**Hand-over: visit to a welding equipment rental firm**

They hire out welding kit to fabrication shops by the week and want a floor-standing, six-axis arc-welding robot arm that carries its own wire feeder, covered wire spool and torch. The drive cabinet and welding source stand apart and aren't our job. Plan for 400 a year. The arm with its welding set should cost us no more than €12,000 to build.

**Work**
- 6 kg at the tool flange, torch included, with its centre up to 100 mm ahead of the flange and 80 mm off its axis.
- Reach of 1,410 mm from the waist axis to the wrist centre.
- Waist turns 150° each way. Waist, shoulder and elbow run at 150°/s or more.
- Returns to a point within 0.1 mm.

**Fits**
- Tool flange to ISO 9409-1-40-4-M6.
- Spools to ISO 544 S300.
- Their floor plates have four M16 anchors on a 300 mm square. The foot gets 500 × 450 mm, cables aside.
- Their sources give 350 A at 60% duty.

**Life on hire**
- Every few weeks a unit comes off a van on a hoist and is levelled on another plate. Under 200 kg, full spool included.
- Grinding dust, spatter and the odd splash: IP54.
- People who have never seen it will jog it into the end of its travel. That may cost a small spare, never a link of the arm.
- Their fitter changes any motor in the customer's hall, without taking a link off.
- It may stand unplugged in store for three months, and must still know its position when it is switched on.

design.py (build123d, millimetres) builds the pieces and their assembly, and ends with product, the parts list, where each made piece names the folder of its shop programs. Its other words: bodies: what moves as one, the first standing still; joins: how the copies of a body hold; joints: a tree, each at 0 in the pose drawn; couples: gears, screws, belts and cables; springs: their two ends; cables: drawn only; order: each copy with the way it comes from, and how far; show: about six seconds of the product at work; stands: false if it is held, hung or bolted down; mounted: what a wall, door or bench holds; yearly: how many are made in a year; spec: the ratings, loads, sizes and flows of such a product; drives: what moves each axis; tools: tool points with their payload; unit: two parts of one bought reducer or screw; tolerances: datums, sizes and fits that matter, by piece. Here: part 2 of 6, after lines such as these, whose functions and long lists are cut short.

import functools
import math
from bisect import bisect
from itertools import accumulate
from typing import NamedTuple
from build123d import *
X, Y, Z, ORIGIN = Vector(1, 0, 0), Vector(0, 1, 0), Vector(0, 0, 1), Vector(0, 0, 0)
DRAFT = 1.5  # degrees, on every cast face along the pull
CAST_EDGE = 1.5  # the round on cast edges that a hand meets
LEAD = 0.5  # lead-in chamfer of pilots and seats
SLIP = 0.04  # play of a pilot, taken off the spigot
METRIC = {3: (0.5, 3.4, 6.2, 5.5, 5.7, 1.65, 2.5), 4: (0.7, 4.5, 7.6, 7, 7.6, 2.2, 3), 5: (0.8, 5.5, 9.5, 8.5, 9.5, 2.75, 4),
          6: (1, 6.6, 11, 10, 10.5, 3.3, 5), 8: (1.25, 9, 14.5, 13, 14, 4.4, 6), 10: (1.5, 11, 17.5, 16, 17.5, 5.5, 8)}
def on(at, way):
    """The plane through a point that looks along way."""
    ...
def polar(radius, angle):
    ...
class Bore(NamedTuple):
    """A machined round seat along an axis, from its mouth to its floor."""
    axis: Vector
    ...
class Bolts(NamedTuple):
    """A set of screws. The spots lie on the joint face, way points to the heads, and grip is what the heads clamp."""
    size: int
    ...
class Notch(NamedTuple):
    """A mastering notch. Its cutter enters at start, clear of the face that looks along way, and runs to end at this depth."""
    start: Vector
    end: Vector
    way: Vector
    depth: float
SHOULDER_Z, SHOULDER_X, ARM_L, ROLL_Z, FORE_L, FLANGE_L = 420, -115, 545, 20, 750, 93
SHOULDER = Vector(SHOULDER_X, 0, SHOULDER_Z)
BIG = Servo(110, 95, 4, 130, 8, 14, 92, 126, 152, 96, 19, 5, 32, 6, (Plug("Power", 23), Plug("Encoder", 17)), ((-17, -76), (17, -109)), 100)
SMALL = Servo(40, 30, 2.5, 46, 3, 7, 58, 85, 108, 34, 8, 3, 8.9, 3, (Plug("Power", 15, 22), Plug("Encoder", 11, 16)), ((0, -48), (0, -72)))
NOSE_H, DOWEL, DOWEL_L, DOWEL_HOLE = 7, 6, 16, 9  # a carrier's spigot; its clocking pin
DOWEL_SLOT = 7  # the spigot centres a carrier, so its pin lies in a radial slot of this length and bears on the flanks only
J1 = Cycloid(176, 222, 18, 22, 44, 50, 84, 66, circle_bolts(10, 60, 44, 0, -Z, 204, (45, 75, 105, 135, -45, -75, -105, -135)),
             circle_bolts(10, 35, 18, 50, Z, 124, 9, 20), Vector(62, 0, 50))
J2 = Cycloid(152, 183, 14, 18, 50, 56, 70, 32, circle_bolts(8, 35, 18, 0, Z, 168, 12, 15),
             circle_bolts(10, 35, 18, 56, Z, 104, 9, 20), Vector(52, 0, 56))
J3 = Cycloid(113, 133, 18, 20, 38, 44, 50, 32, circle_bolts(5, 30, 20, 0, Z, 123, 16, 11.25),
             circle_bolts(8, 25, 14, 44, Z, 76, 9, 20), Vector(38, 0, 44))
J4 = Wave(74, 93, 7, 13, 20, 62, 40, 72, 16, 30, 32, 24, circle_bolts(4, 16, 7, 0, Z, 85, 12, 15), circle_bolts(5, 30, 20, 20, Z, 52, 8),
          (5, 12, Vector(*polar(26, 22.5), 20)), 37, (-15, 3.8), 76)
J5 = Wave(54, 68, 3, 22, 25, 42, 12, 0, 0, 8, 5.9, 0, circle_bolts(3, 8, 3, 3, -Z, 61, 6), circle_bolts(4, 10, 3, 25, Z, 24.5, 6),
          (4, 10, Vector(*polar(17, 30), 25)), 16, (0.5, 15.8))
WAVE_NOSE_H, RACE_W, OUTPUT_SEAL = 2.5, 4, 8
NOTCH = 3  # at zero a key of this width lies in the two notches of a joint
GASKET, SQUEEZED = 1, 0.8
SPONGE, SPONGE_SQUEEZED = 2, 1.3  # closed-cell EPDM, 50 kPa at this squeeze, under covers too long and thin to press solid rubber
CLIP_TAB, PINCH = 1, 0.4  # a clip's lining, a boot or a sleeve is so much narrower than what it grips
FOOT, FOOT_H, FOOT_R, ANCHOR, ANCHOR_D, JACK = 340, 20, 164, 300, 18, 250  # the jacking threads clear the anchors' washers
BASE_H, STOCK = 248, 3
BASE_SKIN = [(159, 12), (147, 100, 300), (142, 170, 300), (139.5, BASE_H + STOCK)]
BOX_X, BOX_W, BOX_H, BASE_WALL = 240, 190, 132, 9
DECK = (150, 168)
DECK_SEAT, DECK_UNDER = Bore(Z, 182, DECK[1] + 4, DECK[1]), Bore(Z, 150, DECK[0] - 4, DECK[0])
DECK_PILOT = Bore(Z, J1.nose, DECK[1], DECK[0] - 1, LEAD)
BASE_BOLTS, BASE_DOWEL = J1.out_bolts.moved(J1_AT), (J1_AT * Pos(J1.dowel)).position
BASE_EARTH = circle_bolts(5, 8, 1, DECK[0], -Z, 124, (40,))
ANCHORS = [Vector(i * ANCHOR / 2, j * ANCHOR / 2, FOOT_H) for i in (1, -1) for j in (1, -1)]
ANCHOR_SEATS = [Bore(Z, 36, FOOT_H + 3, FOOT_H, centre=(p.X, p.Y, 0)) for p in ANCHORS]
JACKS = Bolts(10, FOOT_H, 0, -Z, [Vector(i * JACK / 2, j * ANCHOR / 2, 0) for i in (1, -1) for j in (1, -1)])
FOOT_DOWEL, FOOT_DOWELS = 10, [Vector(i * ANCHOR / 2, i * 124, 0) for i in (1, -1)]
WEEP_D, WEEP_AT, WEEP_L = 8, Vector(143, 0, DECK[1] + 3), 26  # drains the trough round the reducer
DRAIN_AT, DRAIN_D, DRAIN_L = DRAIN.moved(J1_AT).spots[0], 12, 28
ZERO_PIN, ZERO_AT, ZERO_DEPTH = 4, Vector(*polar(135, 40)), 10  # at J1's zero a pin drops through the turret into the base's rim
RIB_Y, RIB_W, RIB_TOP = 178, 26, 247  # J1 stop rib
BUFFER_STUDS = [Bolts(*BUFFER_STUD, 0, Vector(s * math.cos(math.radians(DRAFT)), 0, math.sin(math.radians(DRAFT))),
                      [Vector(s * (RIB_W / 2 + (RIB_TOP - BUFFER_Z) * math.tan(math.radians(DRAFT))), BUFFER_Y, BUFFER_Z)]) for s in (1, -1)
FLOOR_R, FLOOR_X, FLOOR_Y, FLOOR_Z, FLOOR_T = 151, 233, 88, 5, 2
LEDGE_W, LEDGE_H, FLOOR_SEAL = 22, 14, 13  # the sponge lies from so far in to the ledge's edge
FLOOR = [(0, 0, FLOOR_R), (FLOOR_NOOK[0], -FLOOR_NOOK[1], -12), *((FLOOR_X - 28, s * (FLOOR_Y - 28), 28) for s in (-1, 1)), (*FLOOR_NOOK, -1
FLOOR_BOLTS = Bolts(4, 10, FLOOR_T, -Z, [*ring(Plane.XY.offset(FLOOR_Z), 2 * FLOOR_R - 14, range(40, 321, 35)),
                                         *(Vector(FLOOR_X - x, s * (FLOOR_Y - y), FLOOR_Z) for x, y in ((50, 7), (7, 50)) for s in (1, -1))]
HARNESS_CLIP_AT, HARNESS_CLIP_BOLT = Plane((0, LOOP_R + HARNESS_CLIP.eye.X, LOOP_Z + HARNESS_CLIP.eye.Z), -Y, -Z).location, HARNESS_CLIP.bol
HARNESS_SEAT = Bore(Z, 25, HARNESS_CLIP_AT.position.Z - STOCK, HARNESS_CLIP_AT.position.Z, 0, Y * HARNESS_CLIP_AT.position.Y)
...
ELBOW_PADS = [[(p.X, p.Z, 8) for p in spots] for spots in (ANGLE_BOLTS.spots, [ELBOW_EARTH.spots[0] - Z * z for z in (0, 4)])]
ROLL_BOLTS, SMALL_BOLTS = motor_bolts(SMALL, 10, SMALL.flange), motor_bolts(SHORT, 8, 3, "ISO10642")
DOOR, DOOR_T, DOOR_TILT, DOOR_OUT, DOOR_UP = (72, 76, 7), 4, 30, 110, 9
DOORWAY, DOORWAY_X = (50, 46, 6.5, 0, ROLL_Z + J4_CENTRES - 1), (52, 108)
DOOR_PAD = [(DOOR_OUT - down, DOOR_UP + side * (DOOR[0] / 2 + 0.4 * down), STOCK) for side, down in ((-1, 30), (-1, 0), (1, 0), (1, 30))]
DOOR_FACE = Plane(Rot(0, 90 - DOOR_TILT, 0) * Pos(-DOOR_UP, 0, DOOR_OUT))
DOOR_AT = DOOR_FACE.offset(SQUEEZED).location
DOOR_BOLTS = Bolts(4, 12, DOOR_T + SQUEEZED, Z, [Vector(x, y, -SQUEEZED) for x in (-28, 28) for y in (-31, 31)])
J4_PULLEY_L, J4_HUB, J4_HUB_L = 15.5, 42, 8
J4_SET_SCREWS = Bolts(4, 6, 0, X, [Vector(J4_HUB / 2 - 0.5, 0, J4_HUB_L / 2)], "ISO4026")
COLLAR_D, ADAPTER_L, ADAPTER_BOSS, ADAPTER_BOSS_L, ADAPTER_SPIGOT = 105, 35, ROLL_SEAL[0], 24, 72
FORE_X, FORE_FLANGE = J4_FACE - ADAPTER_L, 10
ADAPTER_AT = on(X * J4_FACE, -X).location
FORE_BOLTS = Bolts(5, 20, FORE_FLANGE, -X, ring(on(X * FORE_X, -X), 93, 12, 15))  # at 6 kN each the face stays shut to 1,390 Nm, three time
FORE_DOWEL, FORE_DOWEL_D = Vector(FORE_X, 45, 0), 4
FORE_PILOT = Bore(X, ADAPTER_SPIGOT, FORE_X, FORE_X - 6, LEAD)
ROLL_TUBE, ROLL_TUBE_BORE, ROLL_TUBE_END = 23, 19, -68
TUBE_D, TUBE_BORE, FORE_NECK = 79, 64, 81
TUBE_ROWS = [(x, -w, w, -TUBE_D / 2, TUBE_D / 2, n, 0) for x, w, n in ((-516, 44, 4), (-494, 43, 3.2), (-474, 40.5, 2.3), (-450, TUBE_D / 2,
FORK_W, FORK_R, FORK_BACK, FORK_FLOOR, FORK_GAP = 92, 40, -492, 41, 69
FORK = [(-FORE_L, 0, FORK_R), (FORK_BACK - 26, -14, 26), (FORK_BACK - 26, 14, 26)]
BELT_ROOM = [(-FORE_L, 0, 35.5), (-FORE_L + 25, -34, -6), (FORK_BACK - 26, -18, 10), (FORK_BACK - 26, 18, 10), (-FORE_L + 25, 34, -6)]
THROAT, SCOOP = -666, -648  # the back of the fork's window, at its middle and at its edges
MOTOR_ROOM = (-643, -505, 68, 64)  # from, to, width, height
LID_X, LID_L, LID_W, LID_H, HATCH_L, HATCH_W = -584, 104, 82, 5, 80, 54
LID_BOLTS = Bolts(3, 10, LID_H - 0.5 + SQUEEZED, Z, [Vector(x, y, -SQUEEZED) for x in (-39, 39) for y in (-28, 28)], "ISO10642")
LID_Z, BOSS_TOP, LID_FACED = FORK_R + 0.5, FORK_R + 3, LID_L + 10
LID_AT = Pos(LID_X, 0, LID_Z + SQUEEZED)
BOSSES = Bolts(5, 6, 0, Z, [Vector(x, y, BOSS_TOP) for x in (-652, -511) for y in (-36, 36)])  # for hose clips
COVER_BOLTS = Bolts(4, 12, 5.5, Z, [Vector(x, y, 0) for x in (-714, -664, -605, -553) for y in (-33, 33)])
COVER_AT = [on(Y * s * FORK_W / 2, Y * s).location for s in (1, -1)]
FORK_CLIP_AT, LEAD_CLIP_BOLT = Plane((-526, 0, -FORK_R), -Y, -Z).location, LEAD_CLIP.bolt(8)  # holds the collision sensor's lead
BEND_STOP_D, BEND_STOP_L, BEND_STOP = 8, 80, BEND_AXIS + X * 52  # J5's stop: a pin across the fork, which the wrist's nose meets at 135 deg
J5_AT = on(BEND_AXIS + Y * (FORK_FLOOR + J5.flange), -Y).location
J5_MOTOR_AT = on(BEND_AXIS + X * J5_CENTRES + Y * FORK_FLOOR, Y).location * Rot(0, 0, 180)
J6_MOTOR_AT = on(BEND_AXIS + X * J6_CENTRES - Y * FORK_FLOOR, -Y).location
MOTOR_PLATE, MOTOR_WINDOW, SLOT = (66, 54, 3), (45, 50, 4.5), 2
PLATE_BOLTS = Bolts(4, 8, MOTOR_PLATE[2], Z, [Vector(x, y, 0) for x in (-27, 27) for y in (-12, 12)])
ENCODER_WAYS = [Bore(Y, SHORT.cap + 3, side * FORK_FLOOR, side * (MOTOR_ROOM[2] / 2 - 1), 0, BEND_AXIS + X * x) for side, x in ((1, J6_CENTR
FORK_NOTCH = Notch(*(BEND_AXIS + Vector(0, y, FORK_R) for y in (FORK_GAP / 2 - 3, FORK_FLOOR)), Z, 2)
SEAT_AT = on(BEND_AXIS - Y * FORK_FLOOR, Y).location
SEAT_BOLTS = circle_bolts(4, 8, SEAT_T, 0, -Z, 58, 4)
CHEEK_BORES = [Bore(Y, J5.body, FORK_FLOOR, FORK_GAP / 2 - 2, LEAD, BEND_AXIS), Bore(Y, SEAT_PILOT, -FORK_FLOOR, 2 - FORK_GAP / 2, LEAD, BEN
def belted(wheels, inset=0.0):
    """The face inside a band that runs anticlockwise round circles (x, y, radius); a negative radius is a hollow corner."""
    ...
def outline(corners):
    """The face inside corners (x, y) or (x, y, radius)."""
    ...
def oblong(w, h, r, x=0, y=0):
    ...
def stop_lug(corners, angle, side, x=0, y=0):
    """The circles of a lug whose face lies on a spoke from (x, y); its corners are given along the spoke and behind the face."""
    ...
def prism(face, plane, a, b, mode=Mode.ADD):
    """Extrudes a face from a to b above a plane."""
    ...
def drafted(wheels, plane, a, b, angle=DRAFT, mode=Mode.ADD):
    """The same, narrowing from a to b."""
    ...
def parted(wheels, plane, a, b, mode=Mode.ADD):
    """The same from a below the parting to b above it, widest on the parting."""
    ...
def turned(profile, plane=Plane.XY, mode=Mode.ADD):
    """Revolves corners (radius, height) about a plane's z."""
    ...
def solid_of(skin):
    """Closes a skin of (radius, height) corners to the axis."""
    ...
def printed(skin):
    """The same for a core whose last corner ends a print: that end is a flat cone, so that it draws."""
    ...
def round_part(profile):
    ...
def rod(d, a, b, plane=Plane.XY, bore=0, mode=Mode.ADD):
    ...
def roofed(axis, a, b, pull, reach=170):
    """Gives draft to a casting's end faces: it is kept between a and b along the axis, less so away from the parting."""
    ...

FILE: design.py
def blended(radius, axis=Axis.Z, beyond=-math.inf):
    """Fillets the seam that the last feature made, where it reaches beyond a level."""
    fillet([e for e in edges(Select.NEW) if e.bounding_box().max.dot(axis.direction) > beyond], radius)


def faced(at, way, region=None):
    """Machines away what lies beyond a plane, everywhere or within a region of it."""
    prism(region or belted(oblong(2000, 2000, 0)), on(at, way), 0, 30, Mode.SUBTRACT)


def sunk(*holes):
    """Cuts round holes, each a profile of (radius, height along way), its spots and its way."""
    add([on(p, way) * Solid.revolve(Plane.XZ * outline(profile), 360, Axis.Z) for profile, spots, way in holes for p in spots], mode=Mode.SUBTRACT)


def bored(*bores):
    sunk(*((solid_of([(b.d / 2, -b.depth), *([(b.d / 2, -b.lead)] if b.lead else []), (b.d / 2 + b.lead, 0)]), [b.at], b.way) for b in bores))


def drilled(spots, way, d, depth):
    """Blind holes that end in the point of a 140 degree drill."""
    sunk(([(0, 0), (d / 2, 0), (d / 2, -depth), (0, -depth - d / 2 * math.tan(math.radians(20)))], spots, way))


def tapped(*sets, through=0):
    """Tapped holes, plain at the major diameter: blind, or through a wall."""
    holes = []
    for b in sets:
        r, c = b.size / 2, b.core / 2
        blind = [(0, 1), (r, 1), (r, -b.thread), (c, -b.thread), (c, -b.drilled), (0, -b.drilled - c * math.tan(math.radians(20)))]
        holes.append((solid_of([(r, -through), (r, 4)]) if through else blind, b.spots, b.way))
    sunk(*holes)


def cleared(*sets, sunk_by=0, below=0):
    """Clearance holes in the clamped piece, countersunk or with a counterbore above the head's seat."""
    holes = []
    for b in sets:
        r, c = METRIC[b.size][1] / 2, METRIC[b.size][2] / 2
        if b.kind == "ISO10642":
            top = [(r, b.grip - 1.12 * b.size + r), (1.12 * b.size, b.grip), (1.12 * b.size, b.grip + 2)]
        else:
            top = [(r, b.grip), (c, b.grip), (c, b.grip + sunk_by)] if sunk_by else [(r, b.grip + 0.01)]
        holes.append((solid_of([(r, -below), *top]), b.spots, b.way))
    sunk(*holes)


def notched(*notches):
    for n in notches:
        plane = on(n.start, n.way)
        prism(belted([(0, 0, NOTCH / 2), (*tuple(plane.to_local_coords(n.end))[:2], NOTCH / 2)]), plane, -n.depth, 1, Mode.SUBTRACT)


def dowel_slot(p, pilot):
    """The mouth of the slot for a carrier's pin at p, on a spoke of its pilot."""
    return Plane(p, p - pilot.at, pilot.way) * belted([(s * (DOWEL_SLOT - DOWEL) / 2, 0, DOWEL / 2) for s in (-1, 1)])


def slotted(p, pilot):
    extrude(dowel_slot(p, pilot), DOWEL_HOLE, dir=-pilot.way, mode=Mode.SUBTRACT)


def keyway(d, key, a, b):
    """DIN 6885 keyway toward +x."""
    prism(belted(oblong(keyway_top(d, key), key, 0, keyway_top(d, key) / 2)), Plane.XY, a, b, Mode.SUBTRACT)


def keyway_top(d, key):
    return d / 2 + {3: 1.4, 6: 2.8}[key]


def flank(module, teeth, backlash):
    """Radius and half tooth angle at four heights of a 20 degree involute flank."""
    pitch = module * teeth / 2
    base, root = pitch * math.cos(math.radians(20)), pitch - 1.25 * module
    involute = lambda r: math.tan(a := math.acos(min(base / r, 1))) - a
    half = lambda r: math.degrees((math.pi * module / 2 - backlash) / 2 / pitch + involute(pitch) - involute(r))
    return [(r, half(r)) for r in (root, max(base, root + 0.2 * module), pitch, pitch + module)]


def spur(teeth):
    """Gear outline with a tooth on +x."""
    edges, (root, low, mid, tip) = [], flank(MODULE, teeth, BACKLASH)
    for k in range(teeth):
        at = lambda level, side, k=k: polar(level[0], 360 * k / teeth + side * level[1])
        edges += [Edge.make_line(at(root, -1), at(low, -1)), Edge.make_three_point_arc(at(low, -1), at(mid, -1), at(tip, -1)),
                  Edge.make_three_point_arc(at(tip, -1), at(tip, 0), at(tip, 1)), Edge.make_three_point_arc(at(tip, 1), at(mid, 1), at(low, 1)),
                  Edge.make_line(at(low, 1), at(root, 1)), Edge.make_line(at(root, 1), at(root, -1, k + 1))]
    return Face(Wire(edges))


def section(x, y0, y1, z0, z1, n, mid, slope):
    """A superelliptic outline across x, widest at height mid; n is its fullness, above and below."""
    y, half, edges = (y0 + y1) / 2, (y1 - y0) / 2, []
    for high, power in zip((z1 - mid, z0 - mid), n):
        lean = slope * abs(high)
        turns = [k * math.pi / 400 for k in range(401)]
        rise = [abs(math.sin(t)) ** (2 / power) if 0 < k < 400 else 0 for k, t in enumerate(turns)]
        fine = [Vector(x, y + (half - lean * r) * math.copysign(abs(math.cos(t)) ** (2 / power), math.cos(t)), mid + high * r) for t, r in zip(turns, rise)]
        run = [0, *accumulate((b - a).length for a, b in zip(fine, fine[1:]))]
        spots = [(bisect(run, s := run[-1] * k / 12) - 1, s) for k in range(1, 12)]
        points = [fine[0], *(fine[i] + (fine[i + 1] - fine[i]) * ((s - run[i]) / (run[i + 1] - run[i])) for i, s in spots), fine[-1]]
        ways = [Vector(0, -lean, way * high).normalized() * (run[-1] / 12) for way in (1, -1)]
        edges.append(Edge.make_spline(points, ways, parameters=list(range(13)), scale=False))
    return Face(Wire(edges))


def flowing(rows, axes, count, wall=0, draft=0):
    """Sections at even steps on smooth curves through rows (x, y0, y1, z0, z1, n, mid), for a loft; wall gives those of the room inside."""
    flat = [(r[0], r[1] + wall, r[2] - wall, r[3] + wall, r[4] - wall, *(r[5] if isinstance(r[5], tuple) else (r[5], r[5])), r[6]) for r in rows]
    steps = [math.hypot(b[0] - a[0], max(abs(v - u) for u, v in zip(a[1:5], b[1:5]))) for a, b in zip(flat, flat[1:])]
    rates = [[(v - u) / h for u, v in zip(a, b)] for a, b, h in zip(flat, flat[1:], steps)]
    slopes = [rates[0], *([2 * p * q / (p + q) if p * q > 0 else 0 for p, q in zip(a, b)] for a, b in zip(rates, rates[1:])), rates[-1]]
    faces = []
    for i in range(count):
        s, k = i * sum(steps) / (count - 1), 0
        while k < len(steps) - 1 and s > steps[k]:
            s, k = s - steps[k], k + 1
        t, h = s / steps[k], steps[k]
        r = [(1 + 2 * t) * (1 - t) ** 2 * a + t * (1 - t) ** 2 * h * p + t * t * (3 - 2 * t) * b + t * t * (t - 1) * h * q
             for a, b, p, q in zip(flat[k], flat[k + 1], slopes[k], slopes[k + 1])]
        faces.append(axes * section(*r[:5], (r[5], r[6]), r[7], math.tan(math.radians(draft))))
    return faces


SIDE = on(ORIGIN, -Y)  # sketches in x and z, heights toward -y


# ================================================================ castings
@functools.cache
def base_outside():
    """A bell on four lugs with the connector box behind it; the pattern draws along z."""
    with BuildPart() as box:
        drafted(oblong(180, BOX_W + 4, 10, BOX_X - 85), Plane.XY, -STOCK, BOX_H, 1.2)
        fillet(edges().group_by(Axis.Z)[-1], 5)
    with BuildPart() as casting:
        turned(solid_of([(FOOT_R, -STOCK), (FOOT_R - 1, 14, 5), (BASE_SKIN[0][0] - 1, 18, 5), *BASE_SKIN[1:]]))
        add(box.part)
        blended(6, beyond=0)
        lean = (RIB_TOP + STOCK) * math.tan(math.radians(DRAFT))
        drafted(oblong(RIB_W + 2 * lean, 60 + 2 * lean, 4 + lean, 0, RIB_Y - 30), Plane.XY, -STOCK, RIB_TOP)
        blended(3, beyond=0)
        for i in (1, -1):
            for j in (1, -1):
                lug = [(i * 158, j * 158, 12), (i * 122, j * 158, 12), (i * 80, j * 110, 12), (i * 110, j * 85, 12), (i * 158, j * 132, 12)]
                with BuildPart():
                    drafted(lug[::i * j], Plane.XY, -STOCK, FOOT_H + 2)
                    fillet(edges().group_by(Axis.Z)[-1], CAST_EDGE)
                blended(4, beyond=0)
        turned(solid_of([(86, DECK[1] + STOCK), (92, DECK[1] - 2, 6), (128, DECK[1] - 2, 8), (130.5, BASE_H + STOCK + 1)]), mode=Mode.SUBTRACT)
    return casting.part


@functools.cache
def base_core():
    """The room under the deck and in the box, and the hole in the deck; its prints lie below the foot and above the deck."""
    with BuildPart() as box:
        parted(oblong(172, BOX_W - 2 * BASE_WALL + 4, 8, BOX_X - 93), Plane.XY.offset(-STOCK), -36, BOX_H - BASE_WALL + STOCK)
        fillet(box.edges().group_by(Axis.Z)[-1], 4)
    with BuildPart() as core:
        turned(solid_of([(FOOT_R - 16, -40), (FOOT_R - 14, -STOCK), (BASE_SKIN[1][0] - BASE_WALL, 100, 300), (134, DECK[0] + 2, 10), (84, DECK[0] + 2, 6), (78, DECK[0] - STOCK),
                         (DECK_PILOT.d / 2 - STOCK, DECK[0] - STOCK), (DECK_PILOT.d / 2 - 5, DECK[1] + 25)]))
        add(box.part)
        prism(belted(FLOOR, -20) - belted(FLOOR, LEDGE_W), Plane.XY, -STOCK, LEDGE_H, Mode.SUBTRACT)
        y, z = HARNESS_SEAT.at.Y - 9, HARNESS_SEAT.mouth
        parted([(y + 2, z + 2, 2), (FOOT_R, z + 2, 2), (FOOT_R, z + 80, 2), (y + 2, z + 20, 2)], on(ORIGIN, X), -8, 8, Mode.SUBTRACT)
    return core.part


def make_base():
    with BuildPart() as base:
        add(base_outside())
        add(base_core(), mode=Mode.SUBTRACT)
        faced(ORIGIN, -Z)
        faced(Z * BASE_H, Z)
        faced(X * BOX_X, X)
        bored(DECK_SEAT, DECK_UNDER, DECK_PILOT, HARNESS_SEAT, *ANCHOR_SEATS)
        prism(belted(FLOOR), Plane.XY, 0, FLOOR_Z, Mode.SUBTRACT)
        prism(belted(FLOOR, FLOOR_SEAL), Plane.XY, 0, FLOOR_Z + SPONGE_SQUEEZED, Mode.SUBTRACT)
        tapped(FLOOR_BOLTS, through=LEDGE_H - FLOOR_Z)
        cleared(BASE_BOLTS)
        slotted(BASE_DOWEL, DECK_PILOT)
        drilled(ANCHORS, Z, ANCHOR_D, FOOT_H + 1)
        tapped(JACKS, through=FOOT_H + 3)
        drilled(FOOT_DOWELS, -Z, FOOT_DOWEL, FOOT_H + 3)
        drilled([WEEP_AT], X, WEEP_D, WEEP_L)
        drilled([DRAIN_AT], Z, DRAIN_D + 1, DECK[1] - DECK[0] + 1)
        drilled([ZERO_AT + Z * BASE_H], Z, ZERO_PIN, ZERO_DEPTH)
        prism(belted(oblong(*WINDOW)), Plane(PANEL_AT), -16, 0, Mode.SUBTRACT)
        tapped(PANEL_BOLTS.moved(PANEL_AT), through=12)
        tapped(*BUFFER_STUDS, BASE_EARTH, HARNESS_CLIP_BOLT.moved(HARNESS_CLIP_AT))
    return base.part


@functools.cache
def turret_outside():
    """Disc, motor lobe and the cupped cheek of the shoulder; the pattern draws along y."""
    with BuildPart() as hub:
        rod(2 * HUB_R, J1_SEAT - 8, DISC[0] + 12)
        roofed(Z, J1_SEAT - 5.5, DISC[0] + 10, Y)
    with BuildPart() as disc:
        rod(2 * DISC_R, DISC[0] - 2, 290)
        rod(2 * LOBE_R, DISC[0] - 2, 290, on((J1_MOTOR_X, 0, 0), Z))
        prism(outline([(-52, -120), (-44, -DISC_R - 2, 3), (44, -DISC_R - 2, 3), (52, -120)]), Plane.XY, DISC[0] - 2, 290)
        side = [(-160, DISC[0] + 1, 0), (190, DISC[0] + 1, 0), (190, TURRET_TOP + 5, 0), (PAD_X, TURRET_TOP + 5, 0), (PAD_X - 5, DISC[1], 0), (-160, DISC[1], 0)]
        loft([SIDE.offset(h) * outline([(x, z - math.copysign(abs(h), z - 265) * math.tan(math.radians(1.1))) for x, z, _ in side]) for h in (-150, 0, 150)],
             ruled=True, mode=Mode.INTERSECT)
        add(hub.part)
        blended(3)
    with BuildPart() as cheek:
        parted(CHEEK, SIDE, -RING_FACE - STOCK, 62)
        prism(outline(SWEEP), on(ORIGIN, X), -260, 20, Mode.SUBTRACT)
        fillet([e for e in cheek.edges() if e.bounding_box().max.Y < RING_LIP + 1 and e.center().Z > 292], 6)
        r = RING_R + 2  # the motor's cup steps down from the ring, most at the top
        step = outline([(r + 9, -1), (r + 5, -1), (r, -6, 4), (r - 0.5, RING_LIP - 0.3, 5), (r - 8, RING_LIP - 0.3), (r - 8, RING_LIP - 3), (r + 9, RING_LIP - 3)])
        centre = SHOULDER - Z * (RING_STEP + 2)
        revolve(Plane(centre, X, Z) * step, Axis(centre, -Y), 180, mode=Mode.SUBTRACT)
        with BuildPart(mode=Mode.SUBTRACT):
            loft([SIDE.offset(STOCK) * belted(CUP, 1.5), SIDE.offset(70) * belted(CUP, -1.5)], ruled=True)
            fillet(edges().group_by(Axis.Y)[-1], 4)
        turned(solid_of([(TURRET_J2[1].d / 2 - 4, J2_SEAT - J2.back + 1), (TURRET_J2[1].d / 2 - 3, J2_SEAT + STOCK), (TURRET_J2[0].d / 2 - 4, J2_SEAT + STOCK), (TURRET_J2[0].d / 2 - 3, 62)]),
               on(SHOULDER, Y), Mode.SUBTRACT)
        turned(solid_of([(BIG.pilot / 2 - 4, -6), (BIG.pilot / 2 - 3, 20)]), on(SHOULDER, Y), Mode.SUBTRACT)
    with BuildPart() as casting:
        add([disc.part, cheek.part])
        parted(RING_EAR, SIDE, -18, 3)
        for lug in SHOULDER_LUGS:
            parted(stop_lug(*lug, SHOULDER_X, SHOULDER_Z), SIDE, -LUG_END, 2)
    return casting.part


@functools.cache
def turret_core():
    """The gear room, with its print below."""
    with BuildPart() as core:
        turned(printed([(77, GEAR_ROOF - STOCK, 2), (77, J1_SEAT - 45)]))
    return core.part


def make_turret():
    with BuildPart() as turret:
        add(turret_outside())
        add(turret_core(), mode=Mode.SUBTRACT)
        faced(Z * J1_SEAT, -Z)
        faced(Z * TURRET_TOP, Z, belted(oblong(200, 400, 0, PAD_X - 8 + 100)))
        faced(Y * RING_FACE, Y, belted(oblong(260, 240, 0, SHOULDER_X, -RING_FOOT - 120)))
        faced(Y * -DISC_R, -Y)
        faced(CLAMP_AT, Z, belted(oblong(*CLAMP_FLAT)))
        bored(*TURRET_UNDER, *TURRET_HEADS, *TURRET_MOTOR, *TURRET_J2, *TURRET_CUP)
        cleared(TURRET_BOLTS)
        tapped(J1_MOTOR_BOLTS, J2_CASE_BOLTS, DOG_BOLTS, BRACKET_BOLTS, MAST_BOLTS, TURRET_EARTH)
        drilled(DOG_DOWELS, -Y, DOG_DOWEL[0], DOG_DOWEL[1] / 2 + 1)
        drilled([ZERO_AT + Z * TURRET_TOP], Z, ZERO_PIN, TURRET_TOP - BASE_H)
        notched(TURRET_NOTCH)
        tapped(J2_MOTOR_BOLTS, through=13)
        tapped(TURRET_PORTS[0], through=DISC[1] - GEAR_ROOF)
        tapped(*TURRET_PORTS[1:], through=16)
    return turret.part


@functools.cache
def arm_outside():
    """A bowed box between two hubs; the pattern draws along x."""
    with BuildPart() as casting:
        loft(flowing(ARM_ROWS, ARM_AXES, 22, draft=DRAFT))
        for skin, centre, mouth, web, radius in zip((LOW_HUB, TOP_HUB), (ORIGIN, ELBOW_Z), ARM_MOUTHS, GUSSETS, HUB_BLENDS):
            with BuildPart(mode=Mode.PRIVATE) as hub:
                turned(solid_of(skin), on(centre, Y))
                roofed(Y, mouth - 4.5, ARM_REST + 5, X)
            add(hub.part)
            blended(radius)
            with BuildPart(mode=Mode.PRIVATE) as gusset:
                prism(belted(web), SIDE, -131, 8 - mouth)
                roofed(Y, mouth - 4.5, ARM_REST + 5, X)
            add(gusset.part)
            blended(5, Axis.Y, mouth + 3)
        parted(oblong(20, JAW_W + 4, 3, HOLDER_Y + STOCK - 10, HOLDER_Z), on(ORIGIN, X), *HOLDER_PAD)
        parted(oblong(20, 20, 3, HOLDER_Y + STOCK - 10, ARM_EARTH.spots[0].Z), on(ORIGIN, X), ARM_EARTH.spots[0].X - 9, 3)
    return casting.part


@functools.cache
def arm_core():
    """The hollow of the arm and of both hubs; its prints leave through the hubs' mouths."""
    with BuildPart() as core:
        loft(flowing(ARM_ROWS, ARM_AXES, 22, ARM_WALL, DRAFT))
        prism(outline([(0, 0), (LOW_FLOOR + 14, 0), (LOW_FLOOR + 14, 60), (130, 100), (130, 120), (0, 120)]), on(ORIGIN, X), -90, 90, Mode.SUBTRACT)
        prism(outline([(0, 418), (122, 418), (TOP_FLOOR + 13, 436), (TOP_FLOOR + 13, 600), (0, 600)]), on(ORIGIN, X), -90, 90, Mode.SUBTRACT)
        low = [(83, LOW_FLOOR + STOCK, 6), (73, 150, 60), (72, 170, 5), (LOW_MOUTH / 2, 172)]
        top = [(62, TOP_FLOOR + STOCK, 6), (60, 169, 5), (TOP_MOUTH / 2, 171)]
        for room, hub, centre in ((low, LOW_HUB, ORIGIN), (top, TOP_HUB, ELBOW_Z)):
            rim = hub[-1][0] + 0.5
            turned(printed([*room, (room[-1][0], ARM_REST), (rim, ARM_REST), (rim, ARM_REST + 36)]), on(centre, Y))
    return core.part


@functools.cache
def arm_seat_cores():
    """The two pockets that take the reducers' outputs, with their prints."""
    cores = []
    for seat in ARM_INNER[::2]:
        with BuildPart() as core:
            turned(printed([(seat.d / 2 - STOCK, seat.floor - STOCK, 3), (seat.d / 2 - STOCK, seat.mouth - 36)]), on(seat.centre, Y))
        cores.append(core.part)
    return cores


def make_upper_arm():
    with BuildPart() as arm:
        add(arm_outside())
        add([arm_core(), *arm_seat_cores()], mode=Mode.SUBTRACT)
        faced(Y * ARM_MOUTHS[0], -Y)
        faced(Y * ARM_MOUTHS[1], -Y, belted(oblong(200, 220, 0, 0, ARM_L - 20)))
        bored(*CAP_SEATS, *ARM_INNER, *ARM_OUTER, *STOP_SEATS)
        notched(*ARM_NOTCHES)
        faced(Y * HOLDER_Y, Y)
        cleared(*ARM_BOLTS)
        for p, pilot in zip(ARM_DOWELS, ARM_INNER[1::2]):
            slotted(p, pilot)
        tapped(*(b.moved(at) for b, at in zip(CAP_BOLTS, CAP_AT)), ARM_EARTH)
        tapped(JAW_BOLTS.moved(HOLDER_AT), through=16)
        tapped(*ARM_PORTS, through=12)
        drilled([seat.at for seat in STOP_SEATS], -Y, TOOLING_D, 140)
    return arm.part


@functools.cache
def elbow_outside():
    """A round housing drawn out to the collar, with the J3 drum on its far side; the pattern draws along y."""
    ovals = lambda rows, rise: [on(ROLL_AXIS + Vector(-ahead, 0, rise), -X) * Face(Wire.make_ellipse(wide, high)) for ahead, wide, high in rows]
    with BuildPart() as nose:
        loft(ovals(BROW, BROW_Z))
        roofed(X, 0.1 - BROW[0][0], 0, Y)
        loft(ovals(NOSE, 0))
        roofed(X, NOSE_X - 4, 0, Y)
    with BuildPart() as inlet:
        turned(solid_of([(26, 62), (23, INLET_AT.X + 5)]), on((0, 0, INLET_AT.Z), X))
        roofed(X, 0, INLET_AT.X + 2.5, Y)
    with BuildPart() as casting:
        loft(flowing(ELBOW_ROWS, ELBOW_AXES, 15))
        add([nose.part, inlet.part])
        turned(solid_of([(DRUM_R + 1, 40), (DRUM_R, J3_SEAT + STOCK)]), on(ORIGIN, Y))
        for x in POST_X:
            parted(oblong(24, 52, 4, x, POST_Z + STOCK - 26), SIDE, -POST_Y[1] - 12, 12 - POST_Y[0])
        parted(DOOR_PAD, Plane(SIDE.location * Rot(0, 0, DOOR_TILT)), -DOOR[1] / 2 - 1, DOOR[1] / 2 + 1)
        for face in ELBOW_LUGS:
            drafted(stop_lug(ELBOW_LUG, *face), SIDE, -30, -J3_SEAT)
        turned(solid_of([(J3.body / 2 - 4, J3_FLOOR, 2), (J3.body / 2 - 3, J3_SEAT + 5)]), on(ORIGIN, Y), Mode.SUBTRACT)
    return casting.part


@functools.cache
def elbow_core():
    """The motor room, with prints through the dome's opening and the collar."""
    with BuildPart() as core:
        loft(flowing(ELBOW_ROOM, ELBOW_AXES, 9))
        faced(X * ROOM_FRONT, -X)
        for pad in ELBOW_PADS:
            drafted(pad, SIDE, -40, STOCK - ANGLE_Y, 3, Mode.SUBTRACT)
        for y in POST_Y:  # bosses keep the front posts' holes blind
            turned(solid_of([(7, POST_Z - 18), (9, POST_Z)]), on((POST_X[0], y, 0), Z), Mode.SUBTRACT)
        turned(solid_of([(OPENING / 2 - 2, 40), (OPENING / 2 - 6, -SEAM + 45)]), on(DOME_AT, -Y))
        turned(printed([(J4.spigot / 2 - STOCK, 85), (J4.spigot / 2 - STOCK, STOCK - J4_SEAT), (J4.rim / 2 - STOCK, STOCK - J4_SEAT), (J4.rim / 2 - STOCK, 45 - NOSE_X)]), on(ROLL_AXIS, -X))
    return core.part


def make_elbow_housing():
    with BuildPart() as housing:
        add(elbow_outside())
        add(elbow_core(), mode=Mode.SUBTRACT)
        faced(Y * SEAM, -Y)
        faced(Y * J3_SEAT, Y)
        faced(X * NOSE_X, -X)
        faced(Z * POST_Z, Z)
        prism(belted(oblong(*J3_MOTOR_SEAT)), SIDE, -J3_MOTOR_Y, 5 - J3_MOTOR_Y, Mode.SUBTRACT)
        bored(*ELBOW_J3, *ELBOW_CUP, *ELBOW_NOSE, INLET_SEAT, INLET_SEAT._replace(d=INLET_D, floor=INLET_AT.X - INLET_L))
        notched(*ELBOW_NOTCHES)
        for pad in ELBOW_PADS:
            prism(belted(pad), SIDE, -ANGLE_Y, 6 - ANGLE_Y, Mode.SUBTRACT)
        faced(DOOR_FACE.origin, DOOR_FACE.z_dir)
        prism(belted(oblong(*DOORWAY)), on(ORIGIN, X), *DOORWAY_X, Mode.SUBTRACT)
        tapped(J3_CASE_BOLTS, J4_CASE_BOLTS, RETAINER_BOLTS.moved(RETAINER_AT), DOME_BOLTS.moved(DOME_PLACE), DOOR_BOLTS.moved(DOOR_AT), POST_BOLTS, ANGLE_BOLTS, ELBOW_EARTH)
        tapped(J3_MOTOR_BOLTS, ELBOW_PORT, through=12)
        drilled(ELBOW_TOOLING, Y, J3_CASE_BOLTS.core, J3_SEAT - J3_MOTOR_Y + 5)
    return housing.part


def dome_outside():
    return round_part([(0, -DOME_STOCK), (DOME_R + 0.1, -DOME_STOCK), *DOME[1:]])


def dome_core():
    """The hollow, less five screw bosses, on its print."""
    with BuildPart() as room:
        turned([(0, -DOME_STOCK), *DOME_IN])
        for p in DOME_BOLTS.spots:
            turned(solid_of([(6.5, -5), (7, 40)]), on((p.X, p.Y, 0), Z), Mode.SUBTRACT)
        turned(solid_of([(DOME_IN[0][0] - 1, -20), DOME_IN[0]]))
    return room.part


def dome_notch(p):
    """The seat of a screw's head, open to the outside."""
    return on(p, Z) * belted([(0, 0, 4), (p.X / 8, p.Y / 8, 4)])


def make_elbow_dome():
    with BuildPart() as dome:
        add(dome_outside())
        add(dome_core(), mode=Mode.SUBTRACT)
        faced(ORIGIN, -Z)
        extrude([dome_notch(p) for p in DOME_BOLTS.heads], 30, dir=Z, mode=Mode.SUBTRACT)
        cleared(DOME_BOLTS)
    return dome.part

@functools.cache
def forearm_outside():
    """Flange, tube and fork in one; the pattern draws along z."""
    with BuildPart() as flange:
        rod(COLLAR_D + 4, FORE_X - FORE_FLANGE - 6, FORE_X + 6, on(ORIGIN, X))
        roofed(X, FORE_X - FORE_FLANGE - 2.5, FORE_X + 3.5, Z)
    with BuildPart() as fork:
        prism(belted(FORK), SIDE, -FORK_W / 2 - 4, FORK_W / 2 + 4)
        roofed(Y, -FORK_W / 2 - 3, FORK_W / 2 + 3, Z)
        split(bisect_by=Plane.XY)
        window = lambda back, gap: belted(oblong(200, gap, 16, back - 100))
        loft([window(THROAT, FORK_GAP), Plane.XY.offset(FORK_R + 1) * window(SCOOP, FORK_GAP + 2)], ruled=True, mode=Mode.SUBTRACT)
        blended(CAST_EDGE, beyond=FORK_R - 1)
        mirror(about=Plane.XY)
        drafted(oblong(LID_L + 3, LID_W + 3, 13, LID_X), Plane.XY, FORK_R - 1, LID_Z + 2, 10)
        for p in BOSSES.spots:
            drafted(oblong(17, 17, 8, p.X, p.Y), Plane.XY, 8, BOSS_TOP + 1.5)
    with BuildPart() as casting:
        loft(flowing(TUBE_ROWS, Plane.XY, 20, draft=1))
        add(fork.part)
        blended(5, beyond=0)
        add(flange.part)
        turned(solid_of([(TUBE_D / 2 - 1, FORE_X - FORE_FLANGE - 7), (FORE_NECK / 2 + 1.5, FORE_X - FORE_FLANGE - 1)]), on(ORIGIN, X))  # the milled neck runs out into the tube
    return casting.part


@functools.cache
def forearm_core():
    """The tube's bore and the motor room, with prints through the flange and the hatch."""
    x0, x1, width, height = MOTOR_ROOM
    with BuildPart() as core:
        prism(belted(oblong(x1 - x0, width, 6, (x0 + x1) / 2)), Plane.XY, -height / 2, height / 2)
        fillet(core.edges().filter_by_position(Axis.Z, height / 2 - 1, height) + core.edges().filter_by_position(Axis.Z, -height, 1 - height / 2), 5)
        turned(printed([(24, x1 - 8), (TUBE_BORE / 2 + 2.5, x1 + 24, 20), (TUBE_BORE / 2 + 2.5, FORE_X - 40, 20), (TUBE_BORE / 2, FORE_X - 20), (TUBE_BORE / 2, FORE_X + 60)]), on(ORIGIN, X))
        drafted(oblong(HATCH_L, HATCH_W, 10, LID_X), Plane.XY, 20, FORK_R + 30)
    return core.part


def make_forearm():
    with BuildPart() as forearm:
        add(forearm_outside())
        add(forearm_core(), mode=Mode.SUBTRACT)
        faced(X * FORE_X, X)
        turned([(COLLAR_D / 2, FORE_X), (60, FORE_X), (60, FORE_X - FORE_FLANGE - 4), (FORE_NECK / 2, FORE_X - FORE_FLANGE - 4), (FORE_NECK / 2, FORE_X - FORE_FLANGE),
                (COLLAR_D / 2, FORE_X - FORE_FLANGE)], on(ORIGIN, X), Mode.SUBTRACT)
        cleared(FORE_BOLTS)
        drilled([FORE_DOWEL], X, FORE_DOWEL_D, 7)
        drilled([BEND_STOP + Y * FORK_W / 2], Y, BEND_STOP_D, FORK_W)
        for side, cover, motor in zip((1, -1), COVER_AT, (J5_MOTOR_AT, J6_MOTOR_AT)):
            faced(Y * side * FORK_W / 2, Y * side, belted(oblong(340, 120, 0, -640)))
            prism(belted(BELT_ROOM), on(ORIGIN, Y * side), FORK_FLOOR, FORK_W, Mode.SUBTRACT)
            prism(belted(oblong(*MOTOR_WINDOW)), Plane(motor), -12, 1, Mode.SUBTRACT)
            tapped(COVER_BOLTS.moved(cover))
            tapped(PLATE_BOLTS.moved(motor), through=9)
        bored(FORE_PILOT, *CHEEK_BORES, *ENCODER_WAYS)
        notched(FORK_NOTCH)
        tapped(J5.case_bolts.moved(J5_AT), SEAT_BOLTS.moved(SEAT_AT), through=7)
        faced(Z * BOSS_TOP, Z, belted(oblong(200, 120, 0, LID_X)))
        faced(Z * LID_Z, Z, belted(oblong(LID_FACED, 120, 0, LID_X)))
        tapped(LID_BOLTS.moved(LID_AT), LEAD_CLIP_BOLT.moved(FORK_CLIP_AT), through=10)
        tapped(BOSSES)
    return forearm.part


# ================================================================ milled, turned and sheet pieces
def plate(face, thickness, holes=(), slots=()):
    """A flat piece with round holes (x, y, d) and other cut-outs."""
    with BuildPart() as piece:
        prism(face, Plane.XY, 0, thickness)
        if holes:
            sunk(*((solid_of([(d / 2, -1), (d / 2, thickness + 1)]), [(x, y, 0)], Z) for x, y, d in holes))
        for slot in slots:
            prism(belted(slot), Plane.XY, 0, thickness, Mode.SUBTRACT)
    return piece.part


def disc(d):
    return Face(Wire.make_circle(d / 2))


def clearance(bolts):
    return [(p.X, p.Y, METRIC[bolts.size][1]) for p in bolts.spots]


def make_floor_plate():
    return plate(belted(FLOOR, 0.5), FLOOR_T, clearance(FLOOR_BOLTS))


def make_floor_gasket():
    return plate(belted(FLOOR, FLOOR_SEAL + 0.5) - belted(FLOOR, LEDGE_W - 1), SPONGE)


def make_connector_panel():
    holes = [*clearance(PANEL_BOLTS), *clearance(EARTH_BOLT), (*SIGNAL_AT, SOCKET_D + 0.4), (*WELD_AT, SOCKET_D + 0.4), (*GAS_AT, GAS_D + 0.4), (*GREASE_AT, GAS_D + 0.4),
             *((BOARD_AT[0] + x, BOARD_AT[1] + y, 4.2) for x, y in BOARD_HOLES)]
    with BuildPart() as panel:
        first, *others = oblong(PANEL_W, PANEL_H, 5)
        root = [(PANEL_W / 2 + 8, WELD_AT[1] + s * (WELD_TAB + 8), -8) for s in (-1, 1)]
        add(plate(belted([root[0], (*WELD_AT, WELD_TAB), root[1], first, *others]), PANEL_T, holes, [oblong(*POWER_CUT, 3, *POWER_AT)]))
        tapped(POWER_BOLTS, through=PANEL_T + 1)
    return panel.part


def make_panel_gasket():
    return plate(belted(oblong(PANEL_W + 2, PANEL_H + 2, 5)), GASKET, clearance(PANEL_BOLTS), [oblong(*WINDOW)])


def make_battery_board():
    return plate(belted(oblong(BOARD_W, BOARD_H, 2)), BOARD_T, [*((x, y, 3.2) for x, y in BOARD_HOLES), *((CELL_AT[0] + x, CELL_AT[1] + y, 2.64) for x, y in CELL_PEGS)])


WAIST_TUBE = [(GUIDE_BORE / 2, 1 - GUIDE_BOLTS.grip), (GUIDE_BORE / 2 + 1, -GUIDE_BOLTS.grip), (GUIDE_FLANGE / 2, -GUIDE_BOLTS.grip), (GUIDE_FLANGE / 2, -SQUEEZED), ((J1.centre - SLIP) / 2, -SQUEEZED),
              ((J1.centre - SLIP) / 2, 2.5), ((J1.centre - SLIP) / 2 - LEAD, 3), (GUIDE_D / 2, 3), (GUIDE_D / 2, GUIDE_TOP - GUIDE_Z - 2),
              (GUIDE_D / 2 - 0.8, GUIDE_TOP - GUIDE_Z), (GUIDE_BORE / 2 + 1, GUIDE_TOP - GUIDE_Z), (GUIDE_BORE / 2, GUIDE_TOP - GUIDE_Z - 1)]


def make_waist_tube():
    with BuildPart() as tube:
        turned(WAIST_TUBE)
        cleared(GUIDE_BOLTS)
    return tube.part


def make_tube_gasket():
    return plate(disc(GUIDE_FLANGE + 1), GASKET, [(0, 0, J1.centre), *((x, y, 4.2) for x, y, _ in clearance(GUIDE_BOLTS))])


def tip_radius(teeth):
    return MODULE * (teeth + 2) / 2


WHEEL_HUB = [(WHEEL_SHOULDER[0] / 2, WHEEL_W), (WHEEL_SHOULDER[0] / 2, WHEEL_SHOULDER[1]), (BEARING_6712[0] / 2, WHEEL_SHOULDER[1]), (BEARING_6712[0] / 2, WHEEL_TOP - LEAD),
             (BEARING_6712[0] / 2 - LEAD, WHEEL_TOP), (SLEEVE_BORE / 2, WHEEL_TOP)]
WHEEL_BLANK = [(WHEEL_BORE / 2, LEAD), (WHEEL_BORE / 2 + LEAD, 0), (tip_radius(WHEEL_Z), 0), (tip_radius(WHEEL_Z), WHEEL_W), *WHEEL_HUB,
               (SLEEVE_BORE / 2, WHEEL_RECESS), (WHEEL_BORE / 2, WHEEL_RECESS)]
PINION_BLANK = [(BIG.shaft / 2, LEAD), (BIG.shaft / 2 + LEAD, 0), (PINION_HUB / 2, 0), (PINION_HUB / 2, PINION_HUB_L), (tip_radius(PINION_Z), PINION_HUB_L),
                (tip_radius(PINION_Z), PINION_L), (PINION_RECESS / 2, PINION_L), (PINION_RECESS / 2, PINION_L - PINION_SUNK), (BIG.shaft / 2, PINION_L - PINION_SUNK)]


def make_centre_gear():
    with BuildPart() as gear:
        prism(spur(WHEEL_Z), Plane.XY, 0, WHEEL_W)
        turned([*WHEEL_HUB, (SLEEVE_BORE / 2, WHEEL_W)])
        bored(Bore(Z, WHEEL_BORE, 0, WHEEL_RECESS, LEAD), Bore(Z, SLEEVE_BORE, 0, WHEEL_W))
        cleared(WHEEL_BOLTS, sunk_by=8)
    return gear.part


def make_pinion():
    with BuildPart() as pinion:
        rod(PINION_HUB, 0, PINION_HUB_L)
        prism(spur(PINION_Z), Plane.XY, PINION_HUB_L, PINION_L)
        bored(Bore(Z, BIG.shaft, 0, PINION_L, LEAD), Bore(Z, PINION_RECESS, PINION_L, PINION_L - PINION_SUNK))
        keyway(BIG.shaft, BIG.key, 0, PINION_L)
    return pinion.part


def make_stop_dog():
    with BuildPart() as dog:
        prism(outline(DOG), SIDE, DISC_R, DISC_R + DOG_T)
        cleared(DOG_BOLTS, sunk_by=DOG_T)
        drilled(DOG_DOWELS, Y, DOG_DOWEL[0], DOG_T)
    return dog.part


STOP_PIN = solid_of([(STOP_D / 2 - 0.6, 0), ((STOP_D + STOP_TIGHT) / 2, 2), ((STOP_D + STOP_TIGHT) / 2, STOP_L - 1), (STOP_D / 2 - 1, STOP_L)])


def make_stop_pin():
    with BuildPart() as pin:
        turned(STOP_PIN)
    return pin.part


def make_bend_stop_pin():
    return make_dowel(BEND_STOP_D + STOP_TIGHT, BEND_STOP_L)


def jaw_pocket(a, b):
    """A pocket from a to b beside the jaw's middle rib. Its floor follows the eyes, and a ball rolls through all its corners."""
    under, floor, ball, slope = -5, JAW_H - JAW_WALL - 0.5, JAW_FILLET + 0.1, math.tan(math.radians(1))
    with BuildSketch(mode=Mode.PRIVATE) as profile:
        add(outline([(x + s * (ball + z * slope), z) for x, s in ((a, 1), (b, -1)) for z in (under, floor - ball)[::s]]))
        for x, d in EYES.values():
            with Locations((x, JAW_H)):
                Circle(d / 2 + JAW_WALL - 1 + ball, mode=Mode.SUBTRACT)
        offset(amount=ball)
    with BuildPart(mode=Mode.PRIVATE) as pocket:
        prism(profile.face(), SIDE, -JAW_W, 0)
        drafted(oblong(200, JAW_W / 2 - 1.5 * JAW_WALL - 2 * under * slope, 1, 0, (JAW_W - JAW_WALL) / 4), Plane.XY, under, JAW_H, 1, Mode.INTERSECT)
        fillet([e for f in pocket.faces() if abs(f.normal_at().Y) > 0.9 for e in f.edges() if e.center().Z > under + 1], JAW_FILLET)
    return pocket.part


def make_clamp_jaw():
    """One half of a harness clamp, cored from its back; a rib enters the conduit's corrugation."""
    (x0, x1), boss = JAW_X, 6
    with BuildPart() as jaw:
        drafted(oblong(x1 - x0, JAW_W, 3, (x0 + x1) / 2), Plane.XY, 0, JAW_H, 1)
        for pocket in (jaw_pocket(x0 + JAW_WALL, -boss), jaw_pocket(boss, x1 - JAW_WALL)):
            add([pocket, pocket.mirror(Plane.XZ)], mode=Mode.SUBTRACT)
        with BuildPart(mode=Mode.SUBTRACT):
            drafted(oblong(9, 5, 1.9), Plane.XY, 0, JAW_H - JAW_WALL, 1)
            fillet(edges().group_by(Axis.Z)[-1], JAW_FILLET)
        for name, (x, d) in EYES.items():
            r, end = d / 2 - PINCH, JAW_W / 2
            rib = [(r, -0.8), (r - 1, -0.5), (r - 1, 0.5), (r, 0.8)] * (name == "conduit")
            turned(solid_of([(r + 1, -end), (r, 2.5 - end), *rib, (r, end - 2.5), (r + 1, end)]), on((x, 0, JAW_H), Y), Mode.SUBTRACT)
        r = METRIC[JAW_BOLTS.size][1] / 2
        sunk((solid_of([(r + 0.3, 0), (r, JAW_H)]), JAW_BOLTS.spots, Z))
    return jaw.part


def make_clamp_plate():
    return plate(belted(oblong(JAW_X[1] - JAW_X[0], JAW_W, 3, sum(JAW_X) / 2)), JAW_PLATE, clearance(JAW_BOLTS))


def make_harness_bracket():
    """Its foot carries the turret's harness clamp, and its mast the clip of the gas hose and the feeder's cable."""
    x0, x1 = MAST_X
    with BuildPart() as bracket:
        prism(outline(MAST_FOOT), Plane.XY, CLAMP_AT.Z, CLAMP_AT.Z + MAST_T)
        prism(angle_section(24, MAST_H, MAST_T, MAST_T), on((0, MAST_Y, CLAMP_AT.Z), X), x0, x1)
        fillet(bracket.edges().filter_by(Axis.Y).group_by(Axis.Z)[-1], 8)
        cleared(MAST_BOLTS)
        tapped(*MAST_TAPS, through=MAST_T)
    return bracket.part


def make_shoulder_cap():
    return plate(disc(CAP_D[0]), CAP_T, clearance(CAP_BOLTS[0]))


def make_elbow_cap():
    return plate(disc(CAP_D[1]), CAP_T, clearance(CAP_BOLTS[1]))


def make_cap_gasket(k):
    return plate(disc(CAP_D[k] + 2), GASKET, [(0, 0, (LOW_MOUTH, TOP_MOUTH)[k] + 2), *((x, y, 4.2) for x, y, _ in clearance(CAP_BOLTS[k]))])


def make_dome_gasket():
    return plate(disc(2 * DOME_R - 1), GASKET, [(0, 0, OPENING + 2), *clearance(DOME_BOLTS)])


def make_elbow_door():
    return plate(belted(oblong(*DOOR)), DOOR_T, clearance(DOOR_BOLTS))


def make_door_gasket():
    return plate(belted(oblong(*DOOR)), GASKET, clearance(DOOR_BOLTS), [oblong(DOOR[0] - 18, DOORWAY[0], 6)])


def angle_section(a, b, t, r):
    """A bent angle with its outer corner at the origin: legs a along x and b along y, inside radius r."""
    return outline([(0, 0, r + t), (a, 0), (a, t), (t, t, r), (t, b), (0, b)])


def make_roll_motor_bracket():
    top, foot = ROLL_Z + J4_CENTRES, J4_MOTOR_X - ANGLE_T
    with BuildPart() as bracket:
        prism(angle_section(ANGLE_END - foot, ANGLE_Y + 21, ANGLE_T, ANGLE_T), Plane((foot, ANGLE_Y, 0), X, -Z), -ANGLE_Z[1], -ANGLE_Z[0])
        prism(belted(oblong(60, 60, 6, ANGLE_WINDOW - 30, top - 51)), on(ORIGIN, X), foot - 1, J4_MOTOR_X + 1, Mode.SUBTRACT)
        prism(outline(ANGLE_CORNER), on(ORIGIN, X), foot - 1, ANGLE_END + 1, Mode.SUBTRACT)
        rod(SMALL.pilot + 0.2, -1, ANGLE_T + 1, Plane(J4_MOTOR_AT), mode=Mode.SUBTRACT)
        tapped(ROLL_BOLTS.moved(J4_MOTOR_AT), through=ANGLE_T)
        for p in ANGLE_BOLTS.spots:  # slots to tension the belt
            prism(belted([(p.X, p.Z + s, METRIC[ANGLE_BOLTS.size][1] / 2) for s in ANGLE_SLOT]), SIDE, -ANGLE_Y - 1, 5 - ANGLE_Y, Mode.SUBTRACT)
    return bracket.part


def pulley_radius(teeth):
    return round(teeth * BELT_PITCH / math.tau - PITCH_LINE, 2)


def groove(teeth):
    """A 3GT groove on +x and the land after it, as arcs (start, end, centre, radius) that run into each other: tip, flank, root, flank, tip and rim; hollow ones are negative."""
    rim = pulley_radius(teeth)
    root = rim - GROOVE_H + GROOVE_ROOT
    x = root + math.sqrt((GROOVE_FLANK - GROOVE_ROOT) ** 2 - GROOVE_OFFSET ** 2)
    a, b, c = math.hypot(x, GROOVE_OFFSET), rim - GROOVE_TIP, GROOVE_FLANK + GROOVE_TIP
    tip = math.degrees(math.acos((a * a + b * b - c * c) / (2 * a * b)) - math.atan2(GROOVE_OFFSET, x))
    circles = [(ORIGIN, rim), (Vector(polar(b, -tip)), GROOVE_TIP), (Vector(x, GROOVE_OFFSET), -GROOVE_FLANK), (X * root, -GROOVE_ROOT), (Vector(x, -GROOVE_OFFSET), -GROOVE_FLANK),
               (Vector(polar(b, tip)), GROOVE_TIP), (ORIGIN, rim), (Vector(polar(b, 360 / teeth - tip)), GROOVE_TIP)]
    joints = [p + (q - p) * (r / (r - s)) for (p, r), (q, s) in zip(circles, circles[1:])]
    return [(start, end, *circle) for start, end, circle in zip(joints, joints[1:], circles[1:])]


def toothed(teeth):
    """A pulley's outline, with a tooth on +x."""
    arcs = [Edge.make_three_point_arc(a, c + (a + b - 2 * c).normalized() * abs(r), b) for a, b, c, r in groove(teeth)]
    return Face(Wire([arc.rotate(Axis.Z, 360 * (k + 0.5) / teeth) for k in range(teeth) for arc in arcs]))


def grooved(teeth, a, b):
    prism(disc(2 * pulley_radius(teeth) + 2) - toothed(teeth), Plane.XY, a, b, Mode.SUBTRACT)


def pulley_blank(teeth):
    r, b = pulley_radius(teeth), SMALL.shaft / 2
    return [(b, 0.3), (b + 0.3, 0), (5.2, 0), (5.2, PULLEY_BOSS), (r + 1.8, PULLEY_BOSS), (r + 1.8, PULLEY_LIP), (r, PULLEY_LIP), (r, PULLEY_W),
            (PULLEY_RECESS / 2, PULLEY_W), (PULLEY_RECESS / 2, PULLEY_W - PULLEY_SUNK), (b, PULLEY_W - PULLEY_SUNK)]


def keyed_pulley(teeth):
    with BuildPart() as pulley:
        turned(pulley_blank(teeth))
        grooved(teeth, PULLEY_LIP, PULLEY_W)
        keyway(SMALL.shaft, SMALL.key, 0, PULLEY_W)
    return pulley.part


def make_motor_pulley():
    return keyed_pulley(MOTOR_T)


def make_bend_pulley():
    return keyed_pulley(J5_T)


ROLL_PULLEY = [(J4.shaft / 2, LEAD), (J4.shaft / 2 + LEAD, 0), (J4_HUB / 2, 0), (J4_HUB / 2, J4_HUB_L), (pulley_radius(J4_T), J4_HUB_L),
               (pulley_radius(J4_T), J4_PULLEY_L), (J4.shaft / 2, J4_PULLEY_L)]


def make_roll_pulley():
    with BuildPart() as pulley:
        turned(ROLL_PULLEY)
        grooved(J4_T, J4_HUB_L, J4_PULLEY_L)
        tapped(J4_SET_SCREWS, through=8)
    return pulley.part


def keeper_profile(d, t):
    return [(1.7, -PULLEY_SUNK), (PULLEY_RECESS / 2 - 0.1, -PULLEY_SUNK), (PULLEY_RECESS / 2 - 0.1, 0), (d / 2, 0), (d / 2, t), (3.5, t), (3.5, 1 - PULLEY_SUNK), (1.7, 1 - PULLEY_SUNK)]


def make_keeper(size):
    """Holds a pulley on its shaft; the wide one is its second flange too."""
    with BuildPart() as keeper:
        turned(keeper_profile(*size))
    return keeper.part


RETAINER = [(RETAINER_BORE / 2, -RETAINER_NOSE), ((BEARING_7013[1] - SLIP) / 2 - LEAD, -RETAINER_NOSE), ((BEARING_7013[1] - SLIP) / 2, LEAD - RETAINER_NOSE), ((BEARING_7013[1] - SLIP) / 2, ROLL_NIP),
            (RETAINER_D / 2, ROLL_NIP), (RETAINER_D / 2, ROLL_SEAL[2]), (ROLL_SEAL[1] / 2 + LEAD, ROLL_SEAL[2]), (ROLL_SEAL[1] / 2, ROLL_SEAL[2] - LEAD), (ROLL_SEAL[1] / 2, 0), (RETAINER_BORE / 2, 0)]
RETAINER_NOTCH = Notch(*(Vector(0, -r, ROLL_SEAL[2]) for r in NOSE_NOTCH), Z, ROLL_SEAL[2] + 0.3)
ROLL_LUG, ROLL_LUG_H = (6, 12, 1, 56.2), 10  # J4's stop: it meets the head of a screw in the adapter's rim, which shears first


def make_bearing_retainer():
    """Clamps the outer ring of J4's bearing and holds the lip seal."""
    with BuildPart() as retainer:
        turned(RETAINER)
        prism(belted(oblong(*ROLL_LUG)), Plane.XY, ROLL_SEAL[2] - 1, ROLL_SEAL[2] + ROLL_LUG_H)
        cleared(RETAINER_BOLTS, sunk_by=ROLL_SEAL[2])
        notched(RETAINER_NOTCH)
    return retainer.part


ADAPTER_RECESS = 5
ADAPTER = [(ROLL_TUBE / 2, ADAPTER_RECESS + LEAD), (ROLL_TUBE / 2 + LEAD, ADAPTER_RECESS), (J4.nose / 2, ADAPTER_RECESS), (J4.nose / 2, ROLL_NIP + LEAD), (J4.nose / 2 + LEAD, ROLL_NIP),
           (BEARING_7013[0] / 2 - LEAD, ROLL_NIP), (BEARING_7013[0] / 2, ROLL_NIP + LEAD), (BEARING_7013[0] / 2, BEARING_7013[2]),
           (ADAPTER_BOSS / 2 - 0.6, BEARING_7013[2]), (ADAPTER_BOSS / 2, BEARING_7013[2] + 1.2), (ADAPTER_BOSS / 2, ADAPTER_BOSS_L),
           (COLLAR_D / 2, ADAPTER_BOSS_L), (COLLAR_D / 2, ADAPTER_L), ((ADAPTER_SPIGOT - SLIP) / 2, ADAPTER_L), ((ADAPTER_SPIGOT - SLIP) / 2, ADAPTER_L + 3.5),
           ((ADAPTER_SPIGOT - SLIP) / 2 - LEAD, ADAPTER_L + 4), (ROLL_TUBE / 2 + LEAD, ADAPTER_L + 4), (ROLL_TUBE / 2, ADAPTER_L + 3.5)]
ADAPTER_BOLTS, ADAPTER_TAPS = J4.out_bolts.moved(Pos(0, 0, -J4.out)), FORE_BOLTS.moved(ADAPTER_AT.inverse())
ADAPTER_PIN = J4.pin[2] - Z * J4.out
ADAPTER_NOTCH = Notch(*(Vector(0, -COLLAR_D / 2 - r, ADAPTER_L) for r in (3, -0.5)), Z, ADAPTER_L - ADAPTER_BOSS_L + 0.3)
ADAPTER_DOWEL = (ADAPTER_AT.inverse() * Pos(FORE_DOWEL)).position
ROLL_STOP_SEAT = Bore(X, 8, -COLLAR_D / 2 - 1, -52, 0, Z * (ADAPTER_BOSS_L + ADAPTER_L) / 2)
ROLL_STOP = Bolts(4, 10, 0, -X, [Vector(-52, 0, (ADAPTER_BOSS_L + ADAPTER_L) / 2)])


def make_roll_adapter():
    with BuildPart() as adapter:
        turned(ADAPTER)
        cleared(ADAPTER_BOLTS, sunk_by=ADAPTER_L)
        tapped(ADAPTER_TAPS, through=ADAPTER_L - ADAPTER_BOSS_L)
        drilled([ADAPTER_PIN], -Z, J4.pin[0], ADAPTER_L + 4)
        notched(ADAPTER_NOTCH)
        drilled([ADAPTER_DOWEL], Z, FORE_DOWEL_D, 7)
        bored(ROLL_STOP_SEAT)
        tapped(ROLL_STOP)
    return adapter.part


TUBE_TAIL, TUBE_COLLAR = J4_FACE - ROLL_TUBE_END, 30
CABLE_TUBE = [(ROLL_TUBE_BORE / 2, ADAPTER_L + 4 - LEAD), (ROLL_TUBE_BORE / 2 + LEAD, ADAPTER_L + 4), (ROLL_TUBE / 2 - 0.3, ADAPTER_L + 4), (ROLL_TUBE / 2 + 0.04, ADAPTER_L + 3),
              (ROLL_TUBE / 2 + 0.04, ADAPTER_RECESS), (TUBE_COLLAR / 2, ADAPTER_RECESS), (TUBE_COLLAR / 2, WAVE_NOSE_H + 0.2), (ROLL_TUBE / 2 - 0.2, WAVE_NOSE_H + 0.2),
              (ROLL_TUBE / 2 - 0.2, TUBE_TAIL), (ROLL_TUBE_BORE / 2 + LEAD, TUBE_TAIL), (ROLL_TUBE_BORE / 2, TUBE_TAIL + LEAD)]
